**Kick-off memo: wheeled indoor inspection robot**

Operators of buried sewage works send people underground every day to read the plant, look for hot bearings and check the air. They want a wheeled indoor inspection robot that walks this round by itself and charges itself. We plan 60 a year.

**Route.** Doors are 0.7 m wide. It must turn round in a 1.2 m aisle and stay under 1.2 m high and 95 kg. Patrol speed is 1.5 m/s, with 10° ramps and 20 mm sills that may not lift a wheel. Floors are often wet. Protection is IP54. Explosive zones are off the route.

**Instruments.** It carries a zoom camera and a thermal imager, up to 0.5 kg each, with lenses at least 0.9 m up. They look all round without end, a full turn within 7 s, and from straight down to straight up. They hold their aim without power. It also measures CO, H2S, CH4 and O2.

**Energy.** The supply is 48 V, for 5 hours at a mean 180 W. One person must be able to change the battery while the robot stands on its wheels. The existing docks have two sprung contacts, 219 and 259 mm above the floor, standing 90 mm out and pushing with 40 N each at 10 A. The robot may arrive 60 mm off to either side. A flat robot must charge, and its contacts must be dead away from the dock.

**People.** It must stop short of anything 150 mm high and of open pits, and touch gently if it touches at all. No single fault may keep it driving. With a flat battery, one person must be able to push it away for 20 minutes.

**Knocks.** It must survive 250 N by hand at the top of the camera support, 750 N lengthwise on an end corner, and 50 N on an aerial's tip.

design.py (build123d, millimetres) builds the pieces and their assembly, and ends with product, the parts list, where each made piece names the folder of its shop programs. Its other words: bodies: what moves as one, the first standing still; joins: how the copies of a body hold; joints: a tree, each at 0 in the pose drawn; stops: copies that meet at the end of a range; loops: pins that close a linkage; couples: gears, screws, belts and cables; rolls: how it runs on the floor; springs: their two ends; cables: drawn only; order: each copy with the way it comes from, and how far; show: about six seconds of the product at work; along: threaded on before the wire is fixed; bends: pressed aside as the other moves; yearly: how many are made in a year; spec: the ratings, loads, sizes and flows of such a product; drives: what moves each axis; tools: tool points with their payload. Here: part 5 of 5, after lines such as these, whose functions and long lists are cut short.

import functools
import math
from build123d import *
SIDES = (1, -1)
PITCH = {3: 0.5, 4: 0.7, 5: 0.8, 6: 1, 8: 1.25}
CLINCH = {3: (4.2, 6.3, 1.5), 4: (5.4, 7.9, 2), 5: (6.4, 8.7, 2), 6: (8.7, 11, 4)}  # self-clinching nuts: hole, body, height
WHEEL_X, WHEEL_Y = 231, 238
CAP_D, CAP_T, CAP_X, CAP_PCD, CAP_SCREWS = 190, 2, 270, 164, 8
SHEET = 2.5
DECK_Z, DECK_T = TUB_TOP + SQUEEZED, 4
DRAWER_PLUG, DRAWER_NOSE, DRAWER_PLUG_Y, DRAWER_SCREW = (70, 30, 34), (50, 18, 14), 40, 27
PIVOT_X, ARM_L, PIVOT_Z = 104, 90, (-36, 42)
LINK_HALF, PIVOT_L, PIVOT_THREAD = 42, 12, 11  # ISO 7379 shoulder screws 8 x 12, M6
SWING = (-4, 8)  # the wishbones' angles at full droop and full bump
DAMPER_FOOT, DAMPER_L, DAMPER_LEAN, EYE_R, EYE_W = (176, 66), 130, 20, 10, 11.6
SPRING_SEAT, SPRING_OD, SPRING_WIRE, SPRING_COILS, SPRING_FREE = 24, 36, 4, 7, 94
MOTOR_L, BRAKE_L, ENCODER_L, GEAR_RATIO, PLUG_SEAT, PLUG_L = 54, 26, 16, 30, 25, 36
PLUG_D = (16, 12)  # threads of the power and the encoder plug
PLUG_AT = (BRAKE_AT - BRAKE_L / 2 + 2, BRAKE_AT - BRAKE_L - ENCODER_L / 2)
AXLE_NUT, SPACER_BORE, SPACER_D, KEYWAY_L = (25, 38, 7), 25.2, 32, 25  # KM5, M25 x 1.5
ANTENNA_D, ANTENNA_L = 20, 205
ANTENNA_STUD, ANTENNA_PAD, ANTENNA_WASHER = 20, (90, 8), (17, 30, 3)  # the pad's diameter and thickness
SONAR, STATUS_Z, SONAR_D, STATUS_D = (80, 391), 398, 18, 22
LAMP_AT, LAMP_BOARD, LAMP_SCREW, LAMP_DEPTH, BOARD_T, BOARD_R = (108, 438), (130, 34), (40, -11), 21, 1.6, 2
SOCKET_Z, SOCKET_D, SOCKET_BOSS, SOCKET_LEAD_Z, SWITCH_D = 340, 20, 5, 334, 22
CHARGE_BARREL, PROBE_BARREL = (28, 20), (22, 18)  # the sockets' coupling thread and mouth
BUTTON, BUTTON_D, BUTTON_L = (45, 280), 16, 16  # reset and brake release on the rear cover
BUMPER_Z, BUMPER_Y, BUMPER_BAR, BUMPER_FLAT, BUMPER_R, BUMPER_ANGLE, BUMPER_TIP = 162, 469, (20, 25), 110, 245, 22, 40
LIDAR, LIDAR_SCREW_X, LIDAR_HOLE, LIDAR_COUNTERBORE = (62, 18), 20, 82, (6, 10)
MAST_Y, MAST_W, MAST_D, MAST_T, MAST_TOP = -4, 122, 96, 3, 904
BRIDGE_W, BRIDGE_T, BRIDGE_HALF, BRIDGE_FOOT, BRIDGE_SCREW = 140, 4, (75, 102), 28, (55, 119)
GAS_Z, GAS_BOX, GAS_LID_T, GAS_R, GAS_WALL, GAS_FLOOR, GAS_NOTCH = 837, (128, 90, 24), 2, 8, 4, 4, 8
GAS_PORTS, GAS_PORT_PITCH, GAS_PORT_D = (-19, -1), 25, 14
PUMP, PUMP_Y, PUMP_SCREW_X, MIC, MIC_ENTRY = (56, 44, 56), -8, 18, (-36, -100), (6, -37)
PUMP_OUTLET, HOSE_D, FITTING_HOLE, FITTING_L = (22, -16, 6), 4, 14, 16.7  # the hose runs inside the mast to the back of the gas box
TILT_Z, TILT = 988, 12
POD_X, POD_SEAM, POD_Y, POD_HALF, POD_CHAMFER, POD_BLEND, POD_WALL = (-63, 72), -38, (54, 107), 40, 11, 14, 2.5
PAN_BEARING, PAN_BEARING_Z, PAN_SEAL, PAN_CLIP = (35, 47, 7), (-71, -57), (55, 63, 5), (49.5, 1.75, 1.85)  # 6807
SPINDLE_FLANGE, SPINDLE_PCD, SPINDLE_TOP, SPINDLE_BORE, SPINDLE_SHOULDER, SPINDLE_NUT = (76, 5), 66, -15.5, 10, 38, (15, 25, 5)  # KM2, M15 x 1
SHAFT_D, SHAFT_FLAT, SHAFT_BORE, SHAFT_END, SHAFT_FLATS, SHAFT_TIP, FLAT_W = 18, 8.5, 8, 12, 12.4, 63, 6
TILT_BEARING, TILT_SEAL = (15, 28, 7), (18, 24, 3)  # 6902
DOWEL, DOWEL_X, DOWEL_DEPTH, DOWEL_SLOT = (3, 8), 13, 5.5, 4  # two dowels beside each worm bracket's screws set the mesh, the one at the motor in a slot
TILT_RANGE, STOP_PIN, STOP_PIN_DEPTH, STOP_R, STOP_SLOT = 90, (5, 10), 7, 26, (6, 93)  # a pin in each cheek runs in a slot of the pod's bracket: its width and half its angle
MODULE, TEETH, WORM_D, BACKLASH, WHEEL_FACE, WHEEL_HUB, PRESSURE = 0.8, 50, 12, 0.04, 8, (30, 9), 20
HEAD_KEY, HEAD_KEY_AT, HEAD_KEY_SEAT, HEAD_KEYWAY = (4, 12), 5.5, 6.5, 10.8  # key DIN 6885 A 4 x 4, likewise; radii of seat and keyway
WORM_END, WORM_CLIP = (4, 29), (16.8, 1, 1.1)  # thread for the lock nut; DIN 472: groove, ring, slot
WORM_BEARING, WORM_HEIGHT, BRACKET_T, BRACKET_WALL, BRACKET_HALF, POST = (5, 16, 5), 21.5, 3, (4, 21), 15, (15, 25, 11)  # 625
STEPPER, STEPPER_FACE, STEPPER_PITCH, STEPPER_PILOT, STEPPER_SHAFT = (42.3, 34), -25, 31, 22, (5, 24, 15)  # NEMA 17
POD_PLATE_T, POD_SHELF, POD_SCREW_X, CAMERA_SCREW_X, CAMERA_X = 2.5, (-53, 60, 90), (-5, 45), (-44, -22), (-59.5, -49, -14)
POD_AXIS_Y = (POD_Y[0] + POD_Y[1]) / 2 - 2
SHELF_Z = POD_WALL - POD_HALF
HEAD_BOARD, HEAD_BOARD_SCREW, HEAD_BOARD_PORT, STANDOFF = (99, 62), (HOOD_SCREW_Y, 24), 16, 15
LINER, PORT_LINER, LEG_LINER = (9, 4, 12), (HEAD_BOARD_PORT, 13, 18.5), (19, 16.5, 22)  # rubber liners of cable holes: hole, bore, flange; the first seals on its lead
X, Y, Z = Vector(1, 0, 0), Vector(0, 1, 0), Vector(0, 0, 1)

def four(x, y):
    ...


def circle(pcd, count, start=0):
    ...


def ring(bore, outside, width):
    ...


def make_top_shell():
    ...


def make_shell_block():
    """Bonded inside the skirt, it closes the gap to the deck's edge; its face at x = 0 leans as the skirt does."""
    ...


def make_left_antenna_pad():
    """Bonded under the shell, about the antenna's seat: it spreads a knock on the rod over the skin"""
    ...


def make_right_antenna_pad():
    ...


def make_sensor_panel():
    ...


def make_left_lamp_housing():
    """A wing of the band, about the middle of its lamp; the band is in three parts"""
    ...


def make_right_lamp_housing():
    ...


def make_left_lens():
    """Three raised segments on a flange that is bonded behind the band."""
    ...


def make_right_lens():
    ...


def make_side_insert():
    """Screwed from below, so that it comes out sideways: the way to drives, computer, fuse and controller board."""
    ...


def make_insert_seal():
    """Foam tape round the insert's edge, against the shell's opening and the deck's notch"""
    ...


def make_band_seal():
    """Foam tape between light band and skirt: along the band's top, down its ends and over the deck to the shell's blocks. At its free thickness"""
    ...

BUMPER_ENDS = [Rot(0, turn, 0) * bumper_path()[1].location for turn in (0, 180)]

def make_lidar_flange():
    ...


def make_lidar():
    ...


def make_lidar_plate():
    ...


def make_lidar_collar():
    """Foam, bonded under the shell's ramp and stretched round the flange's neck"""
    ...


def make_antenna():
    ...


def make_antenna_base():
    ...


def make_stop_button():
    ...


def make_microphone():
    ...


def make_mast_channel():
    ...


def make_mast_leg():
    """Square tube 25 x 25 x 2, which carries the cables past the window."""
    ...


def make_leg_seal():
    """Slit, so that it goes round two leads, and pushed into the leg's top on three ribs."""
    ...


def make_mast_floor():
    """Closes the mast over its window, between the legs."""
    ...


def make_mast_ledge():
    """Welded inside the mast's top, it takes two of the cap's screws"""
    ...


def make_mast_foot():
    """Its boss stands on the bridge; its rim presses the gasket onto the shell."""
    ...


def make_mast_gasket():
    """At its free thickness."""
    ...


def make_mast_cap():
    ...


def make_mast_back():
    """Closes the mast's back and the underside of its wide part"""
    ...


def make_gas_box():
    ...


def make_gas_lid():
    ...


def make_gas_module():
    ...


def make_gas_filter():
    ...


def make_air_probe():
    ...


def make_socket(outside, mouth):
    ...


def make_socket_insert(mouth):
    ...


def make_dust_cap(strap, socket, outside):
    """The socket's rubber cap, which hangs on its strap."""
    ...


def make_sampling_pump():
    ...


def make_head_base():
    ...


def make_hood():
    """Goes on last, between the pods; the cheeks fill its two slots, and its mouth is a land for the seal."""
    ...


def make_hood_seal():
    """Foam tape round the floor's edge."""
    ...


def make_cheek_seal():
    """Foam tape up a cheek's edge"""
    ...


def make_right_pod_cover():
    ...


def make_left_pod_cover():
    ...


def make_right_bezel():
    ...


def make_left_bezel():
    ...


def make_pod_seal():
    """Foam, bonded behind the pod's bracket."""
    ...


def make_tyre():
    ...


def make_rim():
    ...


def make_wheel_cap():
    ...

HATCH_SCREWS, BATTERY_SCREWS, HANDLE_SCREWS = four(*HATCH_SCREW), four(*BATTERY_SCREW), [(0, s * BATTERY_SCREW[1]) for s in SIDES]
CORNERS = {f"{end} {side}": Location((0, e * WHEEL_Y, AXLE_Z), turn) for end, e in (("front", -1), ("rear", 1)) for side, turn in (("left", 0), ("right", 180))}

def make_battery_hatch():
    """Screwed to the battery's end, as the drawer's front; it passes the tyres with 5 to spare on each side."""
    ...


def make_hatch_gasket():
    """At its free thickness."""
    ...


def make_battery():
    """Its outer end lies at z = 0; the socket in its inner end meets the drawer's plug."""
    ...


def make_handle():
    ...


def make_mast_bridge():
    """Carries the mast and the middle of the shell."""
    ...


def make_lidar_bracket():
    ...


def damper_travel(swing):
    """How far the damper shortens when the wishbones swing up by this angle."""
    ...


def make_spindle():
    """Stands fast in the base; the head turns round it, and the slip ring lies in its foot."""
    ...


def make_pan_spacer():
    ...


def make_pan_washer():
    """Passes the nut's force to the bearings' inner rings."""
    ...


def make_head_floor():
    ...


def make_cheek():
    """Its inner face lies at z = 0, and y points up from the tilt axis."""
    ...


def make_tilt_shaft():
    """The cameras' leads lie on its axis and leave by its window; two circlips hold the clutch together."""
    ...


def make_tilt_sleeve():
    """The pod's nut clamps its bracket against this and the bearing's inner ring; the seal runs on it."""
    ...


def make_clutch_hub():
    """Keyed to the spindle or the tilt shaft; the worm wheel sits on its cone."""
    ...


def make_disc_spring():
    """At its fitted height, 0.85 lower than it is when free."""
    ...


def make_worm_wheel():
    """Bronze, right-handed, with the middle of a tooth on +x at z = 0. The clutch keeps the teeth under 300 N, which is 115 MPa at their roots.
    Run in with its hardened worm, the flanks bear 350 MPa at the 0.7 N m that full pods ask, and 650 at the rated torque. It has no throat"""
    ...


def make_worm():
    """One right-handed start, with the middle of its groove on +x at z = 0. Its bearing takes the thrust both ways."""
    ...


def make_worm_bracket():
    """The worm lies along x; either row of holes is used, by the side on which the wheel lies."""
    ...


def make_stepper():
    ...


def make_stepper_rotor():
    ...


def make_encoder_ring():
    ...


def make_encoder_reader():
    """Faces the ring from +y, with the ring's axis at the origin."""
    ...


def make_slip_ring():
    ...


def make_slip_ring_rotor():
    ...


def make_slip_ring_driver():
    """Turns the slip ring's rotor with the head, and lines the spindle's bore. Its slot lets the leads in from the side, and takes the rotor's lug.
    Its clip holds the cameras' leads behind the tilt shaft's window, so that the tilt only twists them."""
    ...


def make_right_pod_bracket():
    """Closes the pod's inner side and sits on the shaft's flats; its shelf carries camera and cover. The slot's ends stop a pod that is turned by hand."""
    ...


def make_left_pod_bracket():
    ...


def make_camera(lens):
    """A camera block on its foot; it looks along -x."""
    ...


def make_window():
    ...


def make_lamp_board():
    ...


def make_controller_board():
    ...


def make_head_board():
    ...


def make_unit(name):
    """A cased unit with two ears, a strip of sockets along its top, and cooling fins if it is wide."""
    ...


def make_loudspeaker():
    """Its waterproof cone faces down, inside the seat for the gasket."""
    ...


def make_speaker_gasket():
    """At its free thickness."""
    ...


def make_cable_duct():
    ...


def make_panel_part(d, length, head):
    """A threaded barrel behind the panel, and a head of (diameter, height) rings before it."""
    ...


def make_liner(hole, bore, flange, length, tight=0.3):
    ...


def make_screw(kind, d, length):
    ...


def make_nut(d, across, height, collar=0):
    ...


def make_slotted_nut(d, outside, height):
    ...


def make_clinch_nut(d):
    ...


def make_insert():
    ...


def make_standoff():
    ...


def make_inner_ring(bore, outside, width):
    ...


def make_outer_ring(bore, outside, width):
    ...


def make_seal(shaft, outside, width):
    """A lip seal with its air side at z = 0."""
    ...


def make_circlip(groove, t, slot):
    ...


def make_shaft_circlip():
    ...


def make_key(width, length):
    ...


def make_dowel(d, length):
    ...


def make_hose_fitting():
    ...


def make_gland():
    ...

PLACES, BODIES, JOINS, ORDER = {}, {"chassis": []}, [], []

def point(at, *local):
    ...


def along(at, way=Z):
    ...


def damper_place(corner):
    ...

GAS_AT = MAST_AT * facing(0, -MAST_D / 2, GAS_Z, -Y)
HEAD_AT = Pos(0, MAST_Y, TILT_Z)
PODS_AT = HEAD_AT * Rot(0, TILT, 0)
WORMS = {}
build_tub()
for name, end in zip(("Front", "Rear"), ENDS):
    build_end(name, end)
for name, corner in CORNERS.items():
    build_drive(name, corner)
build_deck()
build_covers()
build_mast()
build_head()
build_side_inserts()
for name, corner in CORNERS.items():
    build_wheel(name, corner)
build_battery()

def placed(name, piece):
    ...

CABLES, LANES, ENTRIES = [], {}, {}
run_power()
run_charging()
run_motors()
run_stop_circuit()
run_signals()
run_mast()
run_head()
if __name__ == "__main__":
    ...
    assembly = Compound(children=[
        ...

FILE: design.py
        *placed("Charge diode", make_unit("Charge diode")),  # Charge diode
        *placed("Buffer battery", make_unit("Buffer battery")),  # Buffer battery
        *placed("Speaker gasket", make_speaker_gasket()),  # Speaker gasket
        *placed("Loudspeaker", make_loudspeaker()),  # Loudspeaker
        *placed("Cable duct", make_cable_duct()),  # Cable duct
        *placed("Standoff", make_standoff()),  # Standoff
        *placed("Controller board", make_controller_board()),  # Controller board
        *placed("Button screw M3x6", make_screw("Button", 3, 6)),  # Button screw M3x6
        *placed("Mast bridge", make_mast_bridge()),  # Mast bridge
        *placed("Leg liner", make_liner(*LEG_LINER, BRIDGE_T)),  # Leg liner
        *placed("Lidar bracket", make_lidar_bracket()),  # Lidar bracket
        *placed("Left lamp housing", make_left_lamp_housing()),  # Left lamp housing
        *placed("Left lens", make_left_lens()),  # Left lens
        *placed("Lamp board", make_lamp_board()),  # Lamp board
        *placed("Tapping screw 2.9x9.5", make_screw("Tapping", 2.9, 9.5)),  # Tapping screw 2.9x9.5
        *placed("Right lamp housing", make_right_lamp_housing()),  # Right lamp housing
        *placed("Right lens", make_right_lens()),  # Right lens
        *placed("Sensor panel", make_sensor_panel()),  # Sensor panel
        *placed("Sonar", make_panel_part(SONAR_D, 36, [(21, 0), (21, 3), (17, 4)])),  # Sonar
        *placed("Panel nut M18", make_nut(18, 22, 2.5)),  # Panel nut M18
        *placed("Status lamp", make_panel_part(STATUS_D, 24, [(25, 0), (25, 2), (21, 5), (12, 8)])),  # Status lamp
        *placed("Band seal", make_band_seal()),  # Band seal
        *placed("Top shell", make_top_shell()),  # Top shell
        *placed("Shell block", make_shell_block()),  # Shell block
        *placed("Insert", make_insert()),  # Insert
        *placed("Lidar plate", make_lidar_plate()),  # Lidar plate
        *placed("Button screw M3x10", make_screw("Button", 3, 10)),  # Button screw M3x10
        *placed("Lock nut M3", make_nut(3, 5.5, 2.4, 1.6)),  # Lock nut M3
        *placed("Lidar collar", make_lidar_collar()),  # Lidar collar
        *placed("Left antenna pad", make_left_antenna_pad()),  # Left antenna pad
        *placed("Right antenna pad", make_right_antenna_pad()),  # Right antenna pad
        *placed("Washer M16", ring(*ANTENNA_WASHER)),  # Washer M16
        *placed("Antenna base", make_antenna_base()),  # Antenna base
        *placed("Antenna", make_antenna()),  # Antenna
        *placed("Stop button", make_stop_button()),  # Stop button
        *placed("Panel nut M16", make_nut(16, 19, 2.5)),  # Panel nut M16
        *placed("Microphone", make_microphone()),  # Microphone
        *placed("Large washer", ring(8.4, 24, 2)),  # Large washer
        *placed("Nut M8", make_nut(8, 13, 6.8)),  # Nut M8
        *placed("Side insert", make_side_insert()),  # Side insert
        *placed("Insert seal", make_insert_seal()),  # Insert seal
        *placed("Lidar flange", make_lidar_flange()),  # Lidar flange
        *placed("Lidar", make_lidar()),  # Lidar
        *placed("Cap screw M3x30", make_screw("Cap", 3, 30)),  # Cap screw M3x30
        *placed("Mast foot", make_mast_foot()),  # Mast foot
        *placed("Mast leg", make_mast_leg()),  # Mast leg
        *placed("Mast channel", make_mast_channel()),  # Mast channel
        *placed("Mast floor", make_mast_floor()),  # Mast floor
        *placed("Mast ledge", make_mast_ledge()),  # Mast ledge
        *placed("Mast cap", make_mast_cap()),  # Mast cap
        *placed("Clinch nut M4", make_clinch_nut(4)),  # Clinch nut M4
        *placed("Sampling pump", make_sampling_pump()),  # Sampling pump
        *placed("Sunk screw M4x16", make_screw("Sunk", 4, 16)),  # Sunk screw M4x16
        *placed("Probe socket", make_socket(*PROBE_BARREL)),  # Probe socket
        *placed("Probe insert", make_socket_insert(PROBE_BARREL[1])),  # Probe insert
        *placed("Long dust cap", make_dust_cap(64, PROBE_BARREL[0], 28)),  # Long dust cap
        *placed("Gas box", make_gas_box()),  # Gas box
        *placed("Gas module", make_gas_module()),  # Gas module
        *placed("Hose fitting", make_hose_fitting()),  # Hose fitting
        *placed("Air probe", make_air_probe()),  # Air probe
        *placed("Gland", make_gland()),  # Gland
        *placed("Button screw M4x10", make_screw("Button", 4, 10)),  # Button screw M4x10
        *placed("Gas lid", make_gas_lid()),  # Gas lid
        *placed("Gas filter", make_gas_filter()),  # Gas filter
        *placed("Mast gasket", make_mast_gasket()),  # Mast gasket
        *placed("Cap screw M6x20", make_screw("Cap", 6, 20)),  # Cap screw M6x20
        *placed("Head base", make_head_base()),  # Head base
        *placed("Pan seal", make_seal(*PAN_SEAL)),  # Pan seal
        *placed("Spindle", make_spindle()),  # Spindle
        *placed("Sunk screw M3x12", make_screw("Sunk", 3, 12)),  # Sunk screw M3x12
        *placed("Head floor", make_head_floor()),  # Head floor
        *placed("Hood seal", make_hood_seal()),  # Hood seal
        *placed("Pan bearing outer ring", make_outer_ring(*PAN_BEARING)),  # Pan bearing outer ring
        *placed("Pan bearing inner ring", make_inner_ring(*PAN_BEARING)),  # Pan bearing inner ring
        *placed("Pan spacer", make_pan_spacer()),  # Pan spacer
        *placed("Pan circlip", make_circlip(*PAN_CLIP)),  # Pan circlip
        *placed("Pan washer", make_pan_washer()),  # Pan washer
        *placed("Encoder ring", make_encoder_ring()),  # Encoder ring
        *placed("Head key", make_key(*HEAD_KEY)),  # Head key
        *placed("Clutch hub", make_clutch_hub()),  # Clutch hub
        *placed("Worm wheel", make_worm_wheel()),  # Worm wheel
        *placed("Disc spring", make_disc_spring()),  # Disc spring
        *placed("Shaft circlip", make_shaft_circlip()),  # Shaft circlip
        *placed("Set screw M3x4", make_screw("Set", 3, 4)),  # Set screw M3x4
        *placed("Spindle nut", make_slotted_nut(*SPINDLE_NUT)),  # Spindle nut
        *placed("Encoder reader", make_encoder_reader()),  # Encoder reader
        *placed("Worm bracket", make_worm_bracket()),  # Worm bracket
        *placed("Worm bearing outer ring", make_outer_ring(*WORM_BEARING)),  # Worm bearing outer ring
        *placed("Worm bearing inner ring", make_inner_ring(*WORM_BEARING)),  # Worm bearing inner ring
        *placed("Worm circlip", make_circlip(*WORM_CLIP)),  # Worm circlip
        *placed("Stepper", make_stepper()),  # Stepper
        *placed("Stepper rotor", make_stepper_rotor()),  # Stepper rotor
        *placed("Worm", make_worm()),  # Worm
        *placed("Lock nut M4", make_nut(4, 7, 3.2, 1.8)),  # Lock nut M4
        *placed("Dowel", make_dowel(*DOWEL)),  # Dowel
        *placed("Stop pin", make_dowel(*STOP_PIN)),  # Stop pin
        *placed("Cheek", make_cheek()),  # Cheek
        *placed("Cheek seal", make_cheek_seal()),  # Cheek seal
        *placed("Tilt bearing outer ring", make_outer_ring(*TILT_BEARING)),  # Tilt bearing outer ring
        *placed("Tilt bearing inner ring", make_inner_ring(*TILT_BEARING)),  # Tilt bearing inner ring
        *placed("Tilt seal", make_seal(*TILT_SEAL)),  # Tilt seal
        *placed("Tilt shaft", make_tilt_shaft()),  # Tilt shaft
        *placed("Head board", make_head_board()),  # Head board
        *placed("Port liner", make_liner(*PORT_LINER, BOARD_T)),  # Port liner
        *placed("Hood", make_hood()),  # Hood
        *placed("Sunk screw M3x16", make_screw("Sunk", 3, 16)),  # Sunk screw M3x16
        *placed("Tilt sleeve", make_tilt_sleeve()),  # Tilt sleeve
        *placed("Left pod bracket", make_left_pod_bracket()),  # Left pod bracket
        *placed("Clinch nut M3", make_clinch_nut(3)),  # Clinch nut M3
        *placed("Pod seal", make_pod_seal()),  # Pod seal
        *placed("Zoom camera", make_camera(32)),  # Zoom camera
        *placed("Sunk screw M3x8", make_screw("Sunk", 3, 8)),  # Sunk screw M3x8
        *placed("Thin nut M12", make_nut(SHAFT_END, 18, 6)),  # Thin nut M12
        *placed("Left pod cover", make_left_pod_cover()),  # Left pod cover
        *placed("Left bezel", make_left_bezel()),  # Left bezel
        *placed("Glass window", make_window()),  # Glass window
        *placed("Right pod bracket", make_right_pod_bracket()),  # Right pod bracket
        *placed("Thermal camera", make_camera(26)),  # Thermal camera
        *placed("Right pod cover", make_right_pod_cover()),  # Right pod cover
        *placed("Right bezel", make_right_bezel()),  # Right bezel
        *placed("Germanium window", make_window()),  # Germanium window
        *placed("Slip ring", make_slip_ring()),  # Slip ring
        *placed("Slip ring rotor", make_slip_ring_rotor()),  # Slip ring rotor
        *placed("Slip ring driver", make_slip_ring_driver()),  # Slip ring driver
        *placed("Cap screw M6x25", make_screw("Cap", 6, 25)),  # Cap screw M6x25
        *placed("Lock nut M6", make_nut(6, 10, 5.2, 1.8)),  # Lock nut M6
        *placed("Leg seal", make_leg_seal()),  # Leg seal
        *placed("Mast back", make_mast_back()),  # Mast back
        *placed("Tapping screw 3.5x6.5", make_screw("Tapping", 3.5, 6.5)),  # Tapping screw 3.5x6.5
        *placed("Battery hatch", make_battery_hatch()),  # Battery hatch
        *placed("Hatch gasket", make_hatch_gasket()),  # Hatch gasket
        *placed("Battery", make_battery()),  # Battery
        *placed("Button screw M6x12", make_screw("Button", 6, 12)),  # Button screw M6x12
        *placed("Handle", make_handle()),  # Handle
        *placed("Button screw M6x20", make_screw("Button", 6, 20)),  # Button screw M6x20
        *placed("Rim", make_rim()),  # Rim
        *placed("Tyre", make_tyre()),  # Tyre
        *placed("Cap screw M8x16", make_screw("Cap", 8, 16)),  # Cap screw M8x16
        *placed("Wheel cap", make_wheel_cap()),  # Wheel cap
    ])


# ---------------------------------------------------------------- product


def made(material, finish, *names):
    return {name: {"folder": name.lower().replace(" ", "_"), "material": material, "finish": finish} for name in names}


def bought(what, material, finish, grams, *threads, **more):
    return {"bought": what, "material": material, "finish": finish, "grams": grams, **({"threads": list(threads)} if threads else {}), **more}


def thread(d, start, end, male=False, pitch=None):
    start, end = ([0, 0, p] if isinstance(p, (int, float)) else list(p) for p in (start, end))
    return {"male": male, "d": d, "pitch": pitch or PITCH[d], "from": start, "to": end}


def barrel(d, length, pitch=1):
    return thread(d, 0, -length, True, pitch)


HAND, KNOCK, BRUSH = 250, 750, 50  # newtons
STANDARDS = {"Cap": "ISO4762", "Button": "ISO7380", "Sunk": "ISO10642", "Set": "ISO4026", "Tapping": "TAPPING"}
GEARMOTOR = "planetary gearmotor 30:1, brushless servo 48 V 200 W 0.64 N m 3000 rpm, with 24 V 1 N m spring-applied brake, and 2500-line encoder"
DAMPER = "oil damper 130 between ball eyes, 19 stroke, with bump stops and threaded spring seat"
WHEEL = "wheel 8 inch, six M8 on 80, with tubeless tyre 90/70-8"
NEMA = "two-phase hybrid stepper, NEMA 17 face, 34 long, 24 V 1.2 A, 0.26 N m"
SLIP_CAPSULE = "capsule slip ring 22 x 26 with driving lug, 13 ways, 2 A and 100 Mbit Ethernet"
AERIAL = "fibreglass antenna 2.4 and 5 GHz, 20 x 205, with N bulkhead socket"
CONNECTOR = "panel socket M20, 4 poles, 60 V 10 A, IP67"  # the rear socket has the same shell with a signal insert, keyed differently
FOAM_TAPE = "self-adhesive closed-cell EPDM foam tape"
ELECTRICS = {  # what it is, finish and grams
    "Servo drive": ("dual servo drive 24 to 60 V, 2 x 10 A, 2 x 20 A peak, CAN, 24 V logic supply, with two brake outputs, a brake release input that needs no other supply, a direction lock input and a speed monitor output", "black paint", 520),
    "Computer": ("fanless industrial computer 12 V 35 W, 4 Ethernet ports, CAN", "aluminium", 900),
    "Router": ("industrial Wi-Fi and 5G router with Ethernet switch, 12 V 6 W", "dark grey paint", 180),
    "Safety relay": ("configurable two-channel safety relay 24 V for stop buttons, two 8k2 safety edges and two scanners, with speed, reset and feedback inputs and delayed outputs", "yellow plastic", 180),
    "Inertial unit": ("inertial measuring unit 5 V 0.3 W, CAN", "red paint", 40),
    "Fuse holder": ("fuse holder with 40 A 58 V fuse", "black plastic", 50),
    "Precharge resistor": ("aluminium-housed resistor 47 ohm 50 W", "aluminium", 40),
    "Contactor": ("DC contactor 60 V 50 A with mirror contact, coil 24 V 3 W with varistor", "black plastic", 170),
    "Converter 24 V": ("DC converter 48 V to 24 V, 6 A", "aluminium", 230),
    "Converter 12 V": ("DC converter 48 V to 12 V, 8 A", "aluminium", 230),
    "Terminal block": ("distribution block, 2 poles, 60 V 60 A, with two self-resetting 5 A breakers", "grey plastic", 110),
    "Charge relay": ("two-pole charge relay 60 V 20 A with signal contact, coil 48 V", "black plastic", 80),
    "Charge diode": ("dual ideal-diode module 60 V, 2 x 15 A, with current limit", "aluminium", 70),
    "Buffer battery": ("buffer module 24 V 2 A with 0.6 Ah lithium iron phosphate cells, charger, protection board, thermistor and ready contact", "grey plastic", 270),
    "Loudspeaker": ("active loudspeaker 12 V 5 W, front IP65", "black plastic", 120),
}

PIECES = {
    **made("mild steel S235", "black paint", "Tub floor", "Bay wall", "Bay roof", "Bay end", "Bay frame", "Side plate", "Bulkhead", "Bumper beam", "Battery hatch", "Mast bridge"),
    **made("structural steel S355", "black paint", "Bumper bar", "Bumper pin"),
    **made("aluminium 5052-H32", "black paint", "Deck", "Wheel cap", "Gas lid"),
    **made("aluminium 5052-H32", "white paint", "Mast channel", "Mast floor", "Mast ledge", "Mast cap", "Mast back", "Lidar plate", "Left pod bracket", "Right pod bracket"),
    **made("aluminium 5052-H32", "aluminium", "Lidar bracket"),
    **made("aluminium 6063-T6", "white paint", "Mast leg"),
    **made("aluminium 6061-T6", "black paint", "Pivot frame", "Wishbone", "Upright", "Damper mount", "Gas box"),
    **made("free-cutting steel 11SMnPb30", "black paint", "Bumper post"),
    **made("aluminium 6061-T6", "white paint", "Mast foot", "Head base"),
    **made("aluminium 6061-T6", "aluminium", "Lidar flange", "Head floor", "Cheek", "Worm bracket", "Spindle", "Pan spacer", "Pan washer"),
    **made("alloy steel 42CrMo4", "blackened steel", "Axle"),
    **made("free-cutting steel 11SMnPb30", "blackened steel", "Wheel spacer"),
    **made("stainless steel 303", "stainless steel", "Tilt shaft", "Tilt sleeve", "Clutch hub"),
    **made("steel C45", "bright steel", "Worm"),
    **made("phosphor bronze", "phosphor bronze", "Worm wheel"),
    **made("brass C360", "nickel", "Contact post"),
    **made("spring steel", "black paint", "Spring"),
    **made("copper", "nickel", "Charging strip"),
    **made("acetal (POM)", "black plastic", "Electrode block"),
    **made("acrylic", "#2050ff plastic", "Left lens", "Right lens"),
    **made("foam", "black foam", "Deck gasket", "Hatch gasket", "Mast gasket", "Lidar collar", "Pod seal", "Speaker gasket"),  # closed-cell EPDM
    **made("ABS", "white paint", "Top shell"),
    **made("PA12", "black paint", "Sensor panel", "Left lamp housing", "Right lamp housing", "Side insert", "Front cover", "Rear cover", "Left bezel", "Right bezel", "Bumper cap"),
    **made("PA12", "white paint", "Hood", "Left pod cover", "Right pod cover"),
    **made("PA12", "white plastic", "Shell block", "Left antenna pad", "Right antenna pad", "Slip ring driver"),
    **made("FR4", "green plastic", "Controller board", "Head board", "Lamp board"),
    "Gearhead": bought(GEARMOTOR, "steel", "blackened steel", 720),
    "Gear carrier": bought(GEARMOTOR, "steel", "bright steel", 330),
    "Motor stator": bought(GEARMOTOR, "laminated steel and copper", "black paint", 620),
    "Motor rotor": bought(GEARMOTOR, "steel and magnets", "bright steel", 240),
    "Motor brake": bought(GEARMOTOR, "steel", "blackened steel", 310, thread(PLUG_D[0], (0, PLUG_SEAT, PLUG_AT[0]), (0, PLUG_SEAT - 9, PLUG_AT[0]), pitch=1)),
    "Motor encoder": bought(GEARMOTOR, "aluminium", "black plastic", 70, thread(PLUG_D[1], (0, PLUG_SEAT, PLUG_AT[1]), (0, PLUG_SEAT - 9, PLUG_AT[1]), pitch=1)),
    "Motor plug": bought("keyed power plug M16, 3 x 16 A and 2 brake poles, 63 V", "PA6", "orange plastic", 25, barrel(PLUG_D[0], 8)),
    "Encoder plug": bought("keyed signal plug M12, A-coded, 12 poles", "PA6", "green plastic", 15, barrel(PLUG_D[1], 8)),
    "Axle plug": bought("rubber blanking plug for a 19.5 mm bore", "rubber", "black rubber", 2),
    "Damper": bought(DAMPER, "aluminium", "black paint", 110),
    "Damper rod": bought(DAMPER, "steel", "chrome", 80, thread(24, 15, 30, True, 1.5)),
    "Spring seat": bought(DAMPER.split(",")[0] + " spring seat M24 x 1.5", "aluminium", "aluminium", 12, thread(24, -5, 4, pitch=1.5)),
    "Tyre": bought(WHEEL, "rubber", "black rubber", 1300),
    "Rim": bought(WHEEL, "aluminium", "black paint", 900, *[thread(4, (x, y, CAP_X - WHEEL_X), (x, y, CAP_X - WHEEL_X - 10)) for x, y in circle(CAP_PCD, CAP_SCREWS, 180 / CAP_SCREWS)]),
    "Battery": bought("lithium iron phosphate battery 48 V 25 Ah, 60 A, with common-port protection board, thermistors, CAN and drawer socket", "steel case", "blue paint", 12000, *[thread(6, (x, y, 0), (x, y, -14)) for x, y in BATTERY_SCREWS + HANDLE_SCREWS]),
    "Drawer plug": bought("floating blind-mate drawer connector, 2 x 75 A and 4 signal poles, 60 V", "PBT", "black plastic", 110, *[thread(4, (s * DRAWER_SCREW, 0, 0), (s * DRAWER_SCREW, 0, 10)) for s in SIDES]),
    "Handle": bought("bridge handle, two M6 at 150, screwed from the front", "PA6-GF30", "black plastic", 65),
    "Glide strip": bought("self-adhesive nylon glide strip 16 x 2, 320 long", "PA6", "white plastic", 12),
    "Ring terminal": bought("crimped ring terminal M5, 2.5 mm2, tinned copper", "copper", "tin", 2),
    "Spring washer": bought("spring washer DIN127 B M5, drawn flat", "spring steel", "zinc steel", 0.4),
    **{name: bought(f"{FOAM_TAPE}, {size}", "foam", "black foam", grams) for name, size, grams in (("Band seal", "3 x 5, in layers at its ends", 4), ("Insert seal", "2 x 20", 2), ("Hood seal", "2 x 3", 0.4), ("Cheek seal", "2 x 3", 0.1))},
    "Safety edge": bought("safety edge 27 x 30, EPDM, with two moulded switching ends, 8k2 end resistor and a lead with M8 plug", "rubber EPDM", "black rubber", 350),
    **{name: bought(what, "cased electronics", finish, grams) for name, (what, finish, grams) in ELECTRICS.items()},
    "Lidar": bought("360 degree lidar 12 V 3 W, Ethernet", "PC", "#e4e6ea plastic", 120, *[thread(3, (s * LIDAR_SCREW_X, 0, 0), (s * LIDAR_SCREW_X, 0, 7)) for s in SIDES]),
    "Obstacle scanner": bought("laser area scanner 180 degrees, range 4 m, 24 V 2 W, with two fields, self-testing field outputs and M8 socket, IP65", "PC", "black plastic", 110),
    "Drop sensor": bought("laser drop sensor with slanted beam, 24 V 0.5 W, range 1 m, IP67", "ABS", "black plastic", 25),
    "Sonar": bought("ultrasonic sensor M18, 24 V 0.5 W", "PBT", "black plastic", 25, barrel(SONAR_D, 36)),
    "Status lamp": bought("green LED signal lamp 22 mm, 24 V 0.5 W", "PC", "#30e050 plastic", 15, barrel(STATUS_D, 24)),
    "Main switch": bought("battery main switch 22 mm, 60 V 50 A", "PA6", "red plastic", 45, barrel(SWITCH_D, 26)),
    "Reset button": bought("push button 16 mm, one closing contact, 24 V 3 A, IP67", "PC", "blue plastic", 10, barrel(BUTTON_D, BUTTON_L)),
    "Release button": bought("push button 16 mm, one closing and one opening contact, 24 V 3 A, IP67", "PC", "yellow plastic", 10, barrel(BUTTON_D, BUTTON_L)),
    "Stop button": bought("latching stop button 16 mm, two opening contacts, 24 V 3 A", "PC", "#5a0f14 plastic", 20, barrel(16, 14)),
    "Antenna": bought(AERIAL, "glass fibre", "white plastic", 45),
    "Antenna base": bought(AERIAL, "brass", "nickel", 75, barrel(16, ANTENNA_STUD)),
    "Microphone": bought("outdoor microphone 12 V 0.5 W, on an M8 stud", "aluminium", "black paint", 110, barrel(8, 14, PITCH[8])),
    "Socket": bought(CONNECTOR, "zinc", "nickel", 40, barrel(SOCKET_D, 14, 1.5)),
    "Socket insert": bought("contact insert, 4 poles, for the M20 socket", "PA6", "black plastic", 2),
    "Probe socket": bought("panel signal socket M20, 4 poles, for a plug of 26 across, IP67", "zinc", "nickel", 32, barrel(SOCKET_D, 14, 1.5)),
    "Probe insert": bought("signal insert, 4 poles, for the M20 socket", "PA6", "black plastic", 2),
    "Short dust cap": bought("rubber dust cap 28 on a strap of 40", "rubber", "black rubber", 6),
    "Long dust cap": bought("rubber dust cap 22 on a strap of 64", "rubber", "black rubber", 6),
    "Sampling pump": bought("gas sampling pump with inlet filter, 12 V 2 W", "PA6", "#24262a plastic", 190, *[thread(4, (s * PUMP_SCREW_X, 0, 0), (s * PUMP_SCREW_X, 0, 10)) for s in SIDES]),
    "Gas module": bought("four-gas sensor module (CO, H2S, CH4, O2), 12 V 1 W, RS-485", "FR4", "grey plastic", 45),
    "Gas filter": bought("membrane vent 14 in a nylon body", "PA6", "white plastic", 1),
    "Hose fitting": bought("push-in pneumatic fitting M5, 4 mm tube, straight, 10 bar", "brass", "nickel", 7.7, barrel(5, 4, PITCH[5])),
    "Air probe": bought("temperature and humidity probe 12 x 80, M8", "PA6", "black plastic", 14, barrel(8, 6, PITCH[8])),
    "Zoom camera": bought("10x zoom camera block 1080p, 12 V 3 W, Ethernet", "aluminium", "black paint", 130, *[thread(3, (x, 0, SHELF_Z + POD_PLATE_T), (x, 0, SHELF_Z + POD_PLATE_T + 7)) for x in CAMERA_SCREW_X]),
    "Thermal camera": bought("thermal camera core 640 x 512, 12 V 2 W, Ethernet", "aluminium", "black paint", 110, *[thread(3, (x, 0, SHELF_Z + POD_PLATE_T), (x, 0, SHELF_Z + POD_PLATE_T + 7)) for x in CAMERA_SCREW_X]),
    "Glass window": bought("coated glass window 36 x 2", "glass", "clear", 5),
    "Germanium window": bought("germanium window 36 x 2", "germanium glass", "#303038 plastic", 11),
    "Stepper": bought(NEMA, "laminated steel", "black paint", 165, *[thread(3, (x, y, 0), (x, y, -4.5)) for x, y in four(STEPPER_PITCH / 2, STEPPER_PITCH / 2)]),
    "Stepper rotor": bought(NEMA, "steel", "ground steel", 55),
    "Encoder ring": bought("magnet ring 18 x 30 x 4 of a 14 bit absolute encoder", "steel", "blackened steel", 12),
    "Encoder reader": bought("read head of a 14 bit absolute encoder, 5 V", "PBT", "blue plastic", 6),
    "Slip ring": bought(SLIP_CAPSULE, "PBT", "black plastic", 14),
    "Slip ring rotor": bought(SLIP_CAPSULE, "PBT", "brass", 6),
    **{f"{name} bearing {part} ring": {"bought": f"BEARING {size}"} for name, size in (("Wheel", 6205), ("Tilt", 6902), ("Worm", 625)) for part in ("inner", "outer")},
    **{f"Pan bearing {part} ring": bought("ball bearing 6807 2RS, 35 x 47 x 7", "bearing steel 100Cr6", "ground steel", grams) for part, grams in (("inner", 11), ("outer", 16))},
    "Wheel seal": bought("rotary shaft seal 35 x 47 x 7, type A, nbr", "rubber", "black rubber", 12),
    "Pan seal": bought("rotary shaft seal 55 x 63 x 5, nbr", "rubber", "black rubber", 5),
    "Tilt seal": bought("rotary shaft seal 18 x 24 x 3, nbr", "rubber", "black rubber", 1),
    "Wheel circlip": bought("bore circlip DIN 472 52 x 2, groove 55 x 2.15", "spring steel", "blackened steel", 9, flexible=True),
    "Pan circlip": bought("bore circlip 47 x 1.75 without lugs, groove 49.5 x 1.85", "spring steel", "blackened steel", 6, flexible=True),
    "Worm circlip": bought("bore circlip DIN 472 16 x 1, groove 16.8 x 1.1", "spring steel", "blackened steel", 0.6, flexible=True),
    "Shaft circlip": bought("shaft circlip DIN 471 18 x 1.2, groove 17 x 1.3", "spring steel", "blackened steel", 1.1, flexible=True),
    "Disc spring": bought("disc spring DIN 2093 C 35.5 x 18.3 x 0.9, free height 2.05, 830 N at 1.2", "spring steel", "blackened steel", 5.1),
    "Axle nut": bought("self-locking shaft nut KM5, M25 x 1.5", "steel", "bright steel", 28, thread(AXLE_NUT[0], 0, AXLE_NUT[2], pitch=1.5)),
    "Spindle nut": bought("self-locking shaft nut KM2, M15 x 1", "steel", "bright steel", 10, thread(SPINDLE_NUT[0], 0, SPINDLE_NUT[2], pitch=1)),
    "Key": bought("parallel key DIN6885 A 5 x 5 x 20, steel C45", "steel C45", "bright steel", 3.7),
    "Head key": bought("parallel key DIN6885 A 4 x 4 x 12, steel C45", "steel C45", "bright steel", 1.4),
    "Bush": bought("flanged plain bush 8 x 10 x 10, flange 15, plastic", "filled pa6 with solid lubricant", "dark grey plastic", 0.55),
    "Shoulder screw": bought("shoulder screw 8 x 12, M6, ISO 7379, 12.9, zinc flake ISO 10683", "alloy steel 12.9", "zinc steel", 11.9, thread(6, -2.6, -PIVOT_THREAD, True)),
    "Standoff": bought("brass board pillar M3 x 15 with a stud of 6", "brass", "brass", 3.2, barrel(3, 6, PITCH[3]), thread(3, STANDOFF, STANDOFF - 6)),
    "Limiter": bought("aluminium round spacer M5 x 2, plain, outside 10", "aluminium", "aluminium", 0.3),
    "Cable duct": bought("slotted wiring duct 40 x 40, 380 long", "PVC", "grey plastic", 75),
    "Cable liner": bought("slit rubber sealing grommet for a 9 mm hole, grips a 4 mm lead or hose", "rubber", "black rubber", 0.3),
    "Leg seal": bought("slit rubber cable entry grommet for a 21 x 21 opening, 19 long, grips two 4 mm leads, IP54", "rubber", "black rubber", 9),
    "Edge liner": bought("slit rubber sleeve grommet for an 11 mm hole, bore 4.5, 20 long", "rubber", "black rubber", 2),
    "Lead seal": bought("slit rubber sealing insert for a 10 mm hole, two bores of 3", "rubber", "black rubber", 1),
    "Leg liner": bought("push-in rubber grommet for a 19 mm hole, bore 16.5", "rubber", "black rubber", 0.6),
    "Port liner": bought("push-in rubber grommet for a 16 mm hole, bore 13", "rubber", "black rubber", 0.3),
    "Drain plug": bought("rubber blanking plug for an 8 mm hole, 2.5 mm panel", "rubber", "black rubber", 0.5),
    "Hand hole plug": bought("rubber blanking plug for a 100 mm hole, 2.5 mm panel", "rubber", "black rubber", 26),
    "Motor boot": bought("flanged rubber gaiter, neck 57, flange 104, 36 long", "rubber CR", "black rubber", 42),
    "Large washer": bought("large or penny washer ISO7093 M8, 24 x 2, zinc steel", "steel", "zinc steel", 6.2),
    **{name: bought(f"rubber membrane grommet for a 25 mm hole, 25 x 19, {panel} mm panel", "rubber", "black rubber", 3.5, flexible=True) for name, panel in (("Grommet", DECK_T), ("Bulkhead grommet", SHEET))},
    **{f"Panel nut M{d}": bought(f"hex lock nut M{d}x{pitch:g}", "brass", "nickel", 3, thread(d, 0, height, pitch=pitch)) for d, pitch, height in ((16, 1, 2.5), (18, 1, 2.5), (20, 1.5, 3), (22, 1, 2.5))},
    "Gland": {"bought": "GLAND M12", "finish": "black plastic"},
    "Insert": {"bought": "INSERT M5x8"},
    "Dowel": {"bought": "ISO2338 3x8"},
    "Stop pin": {"bought": "ISO2338 5x10"},
    "Nut M8": {"bought": "ISO4032 M8"},
    "Washer M16": {"bought": "ISO7089 M16"},
    "Thin nut M12": {"bought": "ISO4035 M12x1"},
    **{f"Lock nut M{d}": {"bought": f"ISO10511 M{d}"} for d in (3, 4, 6)},
    **{f"Clinch nut M{d}": {"bought": f"CLINCH M{d}"} for d in CLINCH},
    **{name: {"bought": f"{STANDARDS[name.split()[0]]} {name.split()[-1]}"} for name in PLACES if name.split()[0] in STANDARDS and " screw " in name},
}

JOINTS, LOOPS, COUPLES, STOPS, SPRINGS, DRIVES, BENDS = ([] for _ in range(7))


def joint(body, on, at, way, kind="hinge", name=None, **more):
    JOINTS.append({"name": name or body, "type": kind, "on": on, "moves": body, "at": point(at, 0, 0, 0), "axis": along(at, way), **more})


for k, (name, corner) in enumerate(CORNERS.items(), 1):
    lower, upper, upright, wheel, rotor, damper, rod = (f"{name} {part}" for part in ("lower arm", "upper arm", "upright", "wheel", "rotor", "damper", "damper rod"))
    strut, hub = damper_place(corner), Pos(point(corner, WHEEL_X, 0, 0))
    joint(lower, "chassis", corner * Pos(PIVOT_X, 0, PIVOT_Z[0]), -Y, range=list(SWING))
    joint(upright, lower, corner * Pos(PIVOT_X + ARM_L, 0, PIVOT_Z[0]), -Y)
    joint(upper, "chassis", corner * Pos(PIVOT_X, 0, PIVOT_Z[1]), -Y)
    joint(damper, "chassis", strut * Pos(0, 0, DAMPER_L), -Y)
    joint(rod, damper, strut, Z, "slide", range=[round(damper_travel(swing), 2) for swing in SWING])
    joint(wheel, upright, hub, X)
    joint(rotor, upright, hub, X)
    LOOPS += [{"between": [upper, upright], "at": point(corner, PIVOT_X + ARM_L, 0, PIVOT_Z[1]), "axis": along(corner, Y)}, {"between": [rod, upright], "at": point(strut, 0, 0, 0), "axis": along(corner, Y)}]
    STOPS += [{"joint": lower, "at": swing, "between": [f"Damper rod-{k}", f"Damper-{k}"]} for swing in SWING]
    SPRINGS.append({"copy": f"Spring-{k}", "from": [rod, point(strut, 0, 0, SPRING_SEAT)], "to": [damper, point(strut, 0, 0, DAMPER_L - SPRING_SEAT)]})
    COUPLES.append({"follows": rotor, "drive": wheel, "ratio": GEAR_RATIO, "between": [f"Motor rotor-{k}", f"Gear carrier-{k}"], "unit": True})
    DRIVES.append({"joint": wheel, "by": [f"Motor stator-{k}", f"Motor rotor-{k}"], "rated": 17, "peak": 35, "speed": 600, "brake": True})
    boot = min(range(len(CORNERS)), key=lambda n: (PLACES["Motor boot"][n].position - hub.position).length)
    BENDS.append([f"Motor boot-{boot + 1}", f"Motor stator-{k}"])

joint("head", "chassis", HEAD_AT, Z, name="pan")
joint("pods", "head", HEAD_AT, Y, name="tilt", range=[-TILT_RANGE - TILT, TILT_RANGE - TILT])
for k, (name, ratio, speed) in enumerate((("pan", -TEETH, 60), ("tilt", -TEETH, 40)), 1):
    joint(f"{name} worm", "head", WORMS[name], Z)
    COUPLES.append({"follows": f"{name} worm", "drive": name, "ratio": ratio, "between": [f"Worm-{k}", f"Worm wheel-{k}"]})
    DRIVES.append({"joint": name, "by": [f"Stepper-{k}", f"Stepper rotor-{k}"], "rated": 2.5, "peak": 4, "speed": speed})

product = {
    "name": "Wheeled indoor inspection robot",
    "yearly": 60,
    "pieces": PIECES,
    "bodies": BODIES,
    # The welds are MIG fillets on steel, TIG fillets on the mast. Screws in tapped metal, pivots and set screws go in with medium thread lock. Worms and clutches run in grease.
    "joins": JOINS,
    "joints": JOINTS,
    "loops": LOOPS,
    "couples": COUPLES,
    "stops": STOPS,
    "springs": SPRINGS,
    "bends": BENDS,
    "drives": DRIVES,
    "tools": [{"on": name, "at": point(PODS_AT, POD_X[0], s * POD_AXIS_Y, 0), "payload_kg": 0.5} for name, s in (("Left bezel-1", -1), ("Right bezel-1", 1))],
    "rolls": {"along": [0, -1, 0], "wheels": [[f"{name} wheel", f"Tyre-{k}"] for k, name in enumerate(CORNERS, 1)]},

    # 48 V: battery, 25 Ah, 60 A, by the drawer's plug. Plus (red, 10 mm2) by the 40 A fuse and the main switch to the terminal block, then by two
    #   contactors in series to both servo drives (20 A peak each); minus (black, 10 mm2) by the block to the drives. Two-core leads from the
    #   block's breakers feed the converters. The resistor lies across the second contactor, which closes 0.5 s after the first, so the drives'
    #   capacitors fill at 1.2 A at most. There is no mains on board, so no earth.
    # Charging, 10 A: the strips (red and black, 2.5 mm2) by the charge relay, whose coil the dock feeds, to one inlet of the charge diode; the front
    #   socket (two cores) to the other. From there plus (red) goes to the fuse, ahead of the main switch, and minus (black) to the terminal block.
    #   So a flat or switched-off robot charges, and neither battery nor one inlet can make the other inlet live.
    # 24 V, 6 A: safety relay, contactor coils, the drives' logic and four brakes, both scanners, buffer battery, controller board (2.5 A) and through it the head (1.5 A).
    # 12 V, 8 A: computer (with loudspeaker and microphone), router (with the lidar, over its Ethernet lead).
    # Wheel motors and brakes: front and rear servo drive, an orange cable each (3 x 1 + 2 x 0.25 mm2); encoders: a green one each.
    # Stop circuit, yellow cables: stop buttons, both safety edges, both scanners, reset and release button, the drives' speed monitors and the contactors'
    #   mirror contacts are the safety relay's inputs; scanners and buffer battery have their 24 V by the same leads. It opens both contactors, cuts
    #   the brakes' supply on its DC side, and opens the head's motor rail, which has its own core from the controller board and its own way in the
    #   slip ring; computer and cameras stay on. After a stop button only the reset button restarts it.
    #   After an edge it restarts at standstill with the drives locked in that edge's direction, so the robot backs off.
    # Speed: scanners, lidar and sonars slow the robot to a creep within 1.5 m of what stands 110 or more high in its way: 0.1 m/s, at the bumpers' tips
    #   too when it turns. Above that speed a scanner's inner field, 0.6 m deep before the edge, trips the relay by itself.
    #   The drives are limited to 1.5 m/s, from which a stop takes 150 + 233 = 383 mm on dry floor and 150 + 382 = 532 on wet. At a creep it takes 5 to switch the edge, 7 for 70 ms of delay and 1 of braking: 13 of the edge's 15 mm or more.
    # Brake release: while the yellow button is held, its opening contact trips the relay and its closing contact gives all four brakes 24 V from the
    #   buffer battery, by a lead to each drive. So the robot can be pushed for half an hour with its battery flat, failed or out, and the brakes close
    #   as the hand lets go; nothing latches them open. The relay doesn't start unless the buffer's ready contact is closed.
    # Sonars, drop sensors, lamps, pump, gas module, probe socket, inertial unit and the charge relay's signal contact: a lead each to the controller board.
    # CAN (grey): head, controller board, computer, rear drive, front drive, battery. Ethernet (blue): cameras, lidar, router, rear socket.
    # Pan and tilt steppers (set to 1 A), their encoders and both cameras (12 V): head board, behind the slip ring. There is no fan.
    #   The slip ring's widest plug (PH, 3 ways) is 9 across corners and passes the spindle; a camera's (SH, 6 ways) is 7.5 and passes the tilt shaft.
    #   The cameras' leads are loose PTFE cores in a braided sleeve; the tilt twists each by 90 degrees either way, over 55 mm or more of its axis.
    # The mast's leads are plugged through the left side opening, where the fuse is changed too; the lidar's is plugged at the lidar.
    # Air: the pump draws it in at the mast's window and blows it through the pale blue hose into the gas box; it leaves by the four vents.
    "cables": CABLES,
    "order": ORDER,
    "show": [
        {"light": True, "seconds": 0.3},
        {"move": {"roll": 700, "pan": 90, "tilt": -TILT}, "seconds": 2},
        {"move": {"pan": 180, "tilt": 50}, "seconds": 1.2},
        {"move": {"pan": 0, "tilt": -55}, "seconds": 1.8},
        {"move": {"roll": 0, "tilt": 0}, "seconds": 1.5},
    ],
    "spec": {
        "size": [606, 1018, 1040],
        "grams": 80000,
        "volts": 48,
        "watts": 180,
        "run_hours": 5,
        # Deck, hatch, loudspeaker, mast foot, lidar, light bands, side inserts, hood, pods and shafts have their seals; light bands and mast cap are bedded in sealant.
        # End covers and mast are drained: the bulkheads' grommets seal the tub, and the seals in the tops of the mast's legs the bay.
        "ip": 54,
        "flows": [{"of": "air", "bar": 0.05, "in": point(GAS_AT, PUMP_OUTLET[0], 0, -1), "out": point(GAS_AT, *GAS_PORTS, GAS_BOX[2] - 2), "bore": 2}],
        "loads": [  # a hand's push at the top of the mast, a knock on the bumper's tip, and a passer-by against an antenna's tip
            {"on": "Mast channel-1", "newtons": HAND, "way": [1, 0, 0], "at": [-MAST_W / 2, MAST_Y, MAST_TOP - 20]},
            {"on": "Bumper bar-1", "newtons": KNOCK, "way": [0, 1, 0], "at": point(PLACES["Bumper bar"][0] * BUMPER_ENDS[0], BUMPER_BAR[0] / 2, 0, 5)},
            {"on": "Antenna-1", "newtons": BRUSH, "way": [0, 1, 0], "at": point(PLACES["Antenna"][0], 0, -ANTENNA_D / 2 - 1, ANTENNA_L - 5)},
        ],
    },
}
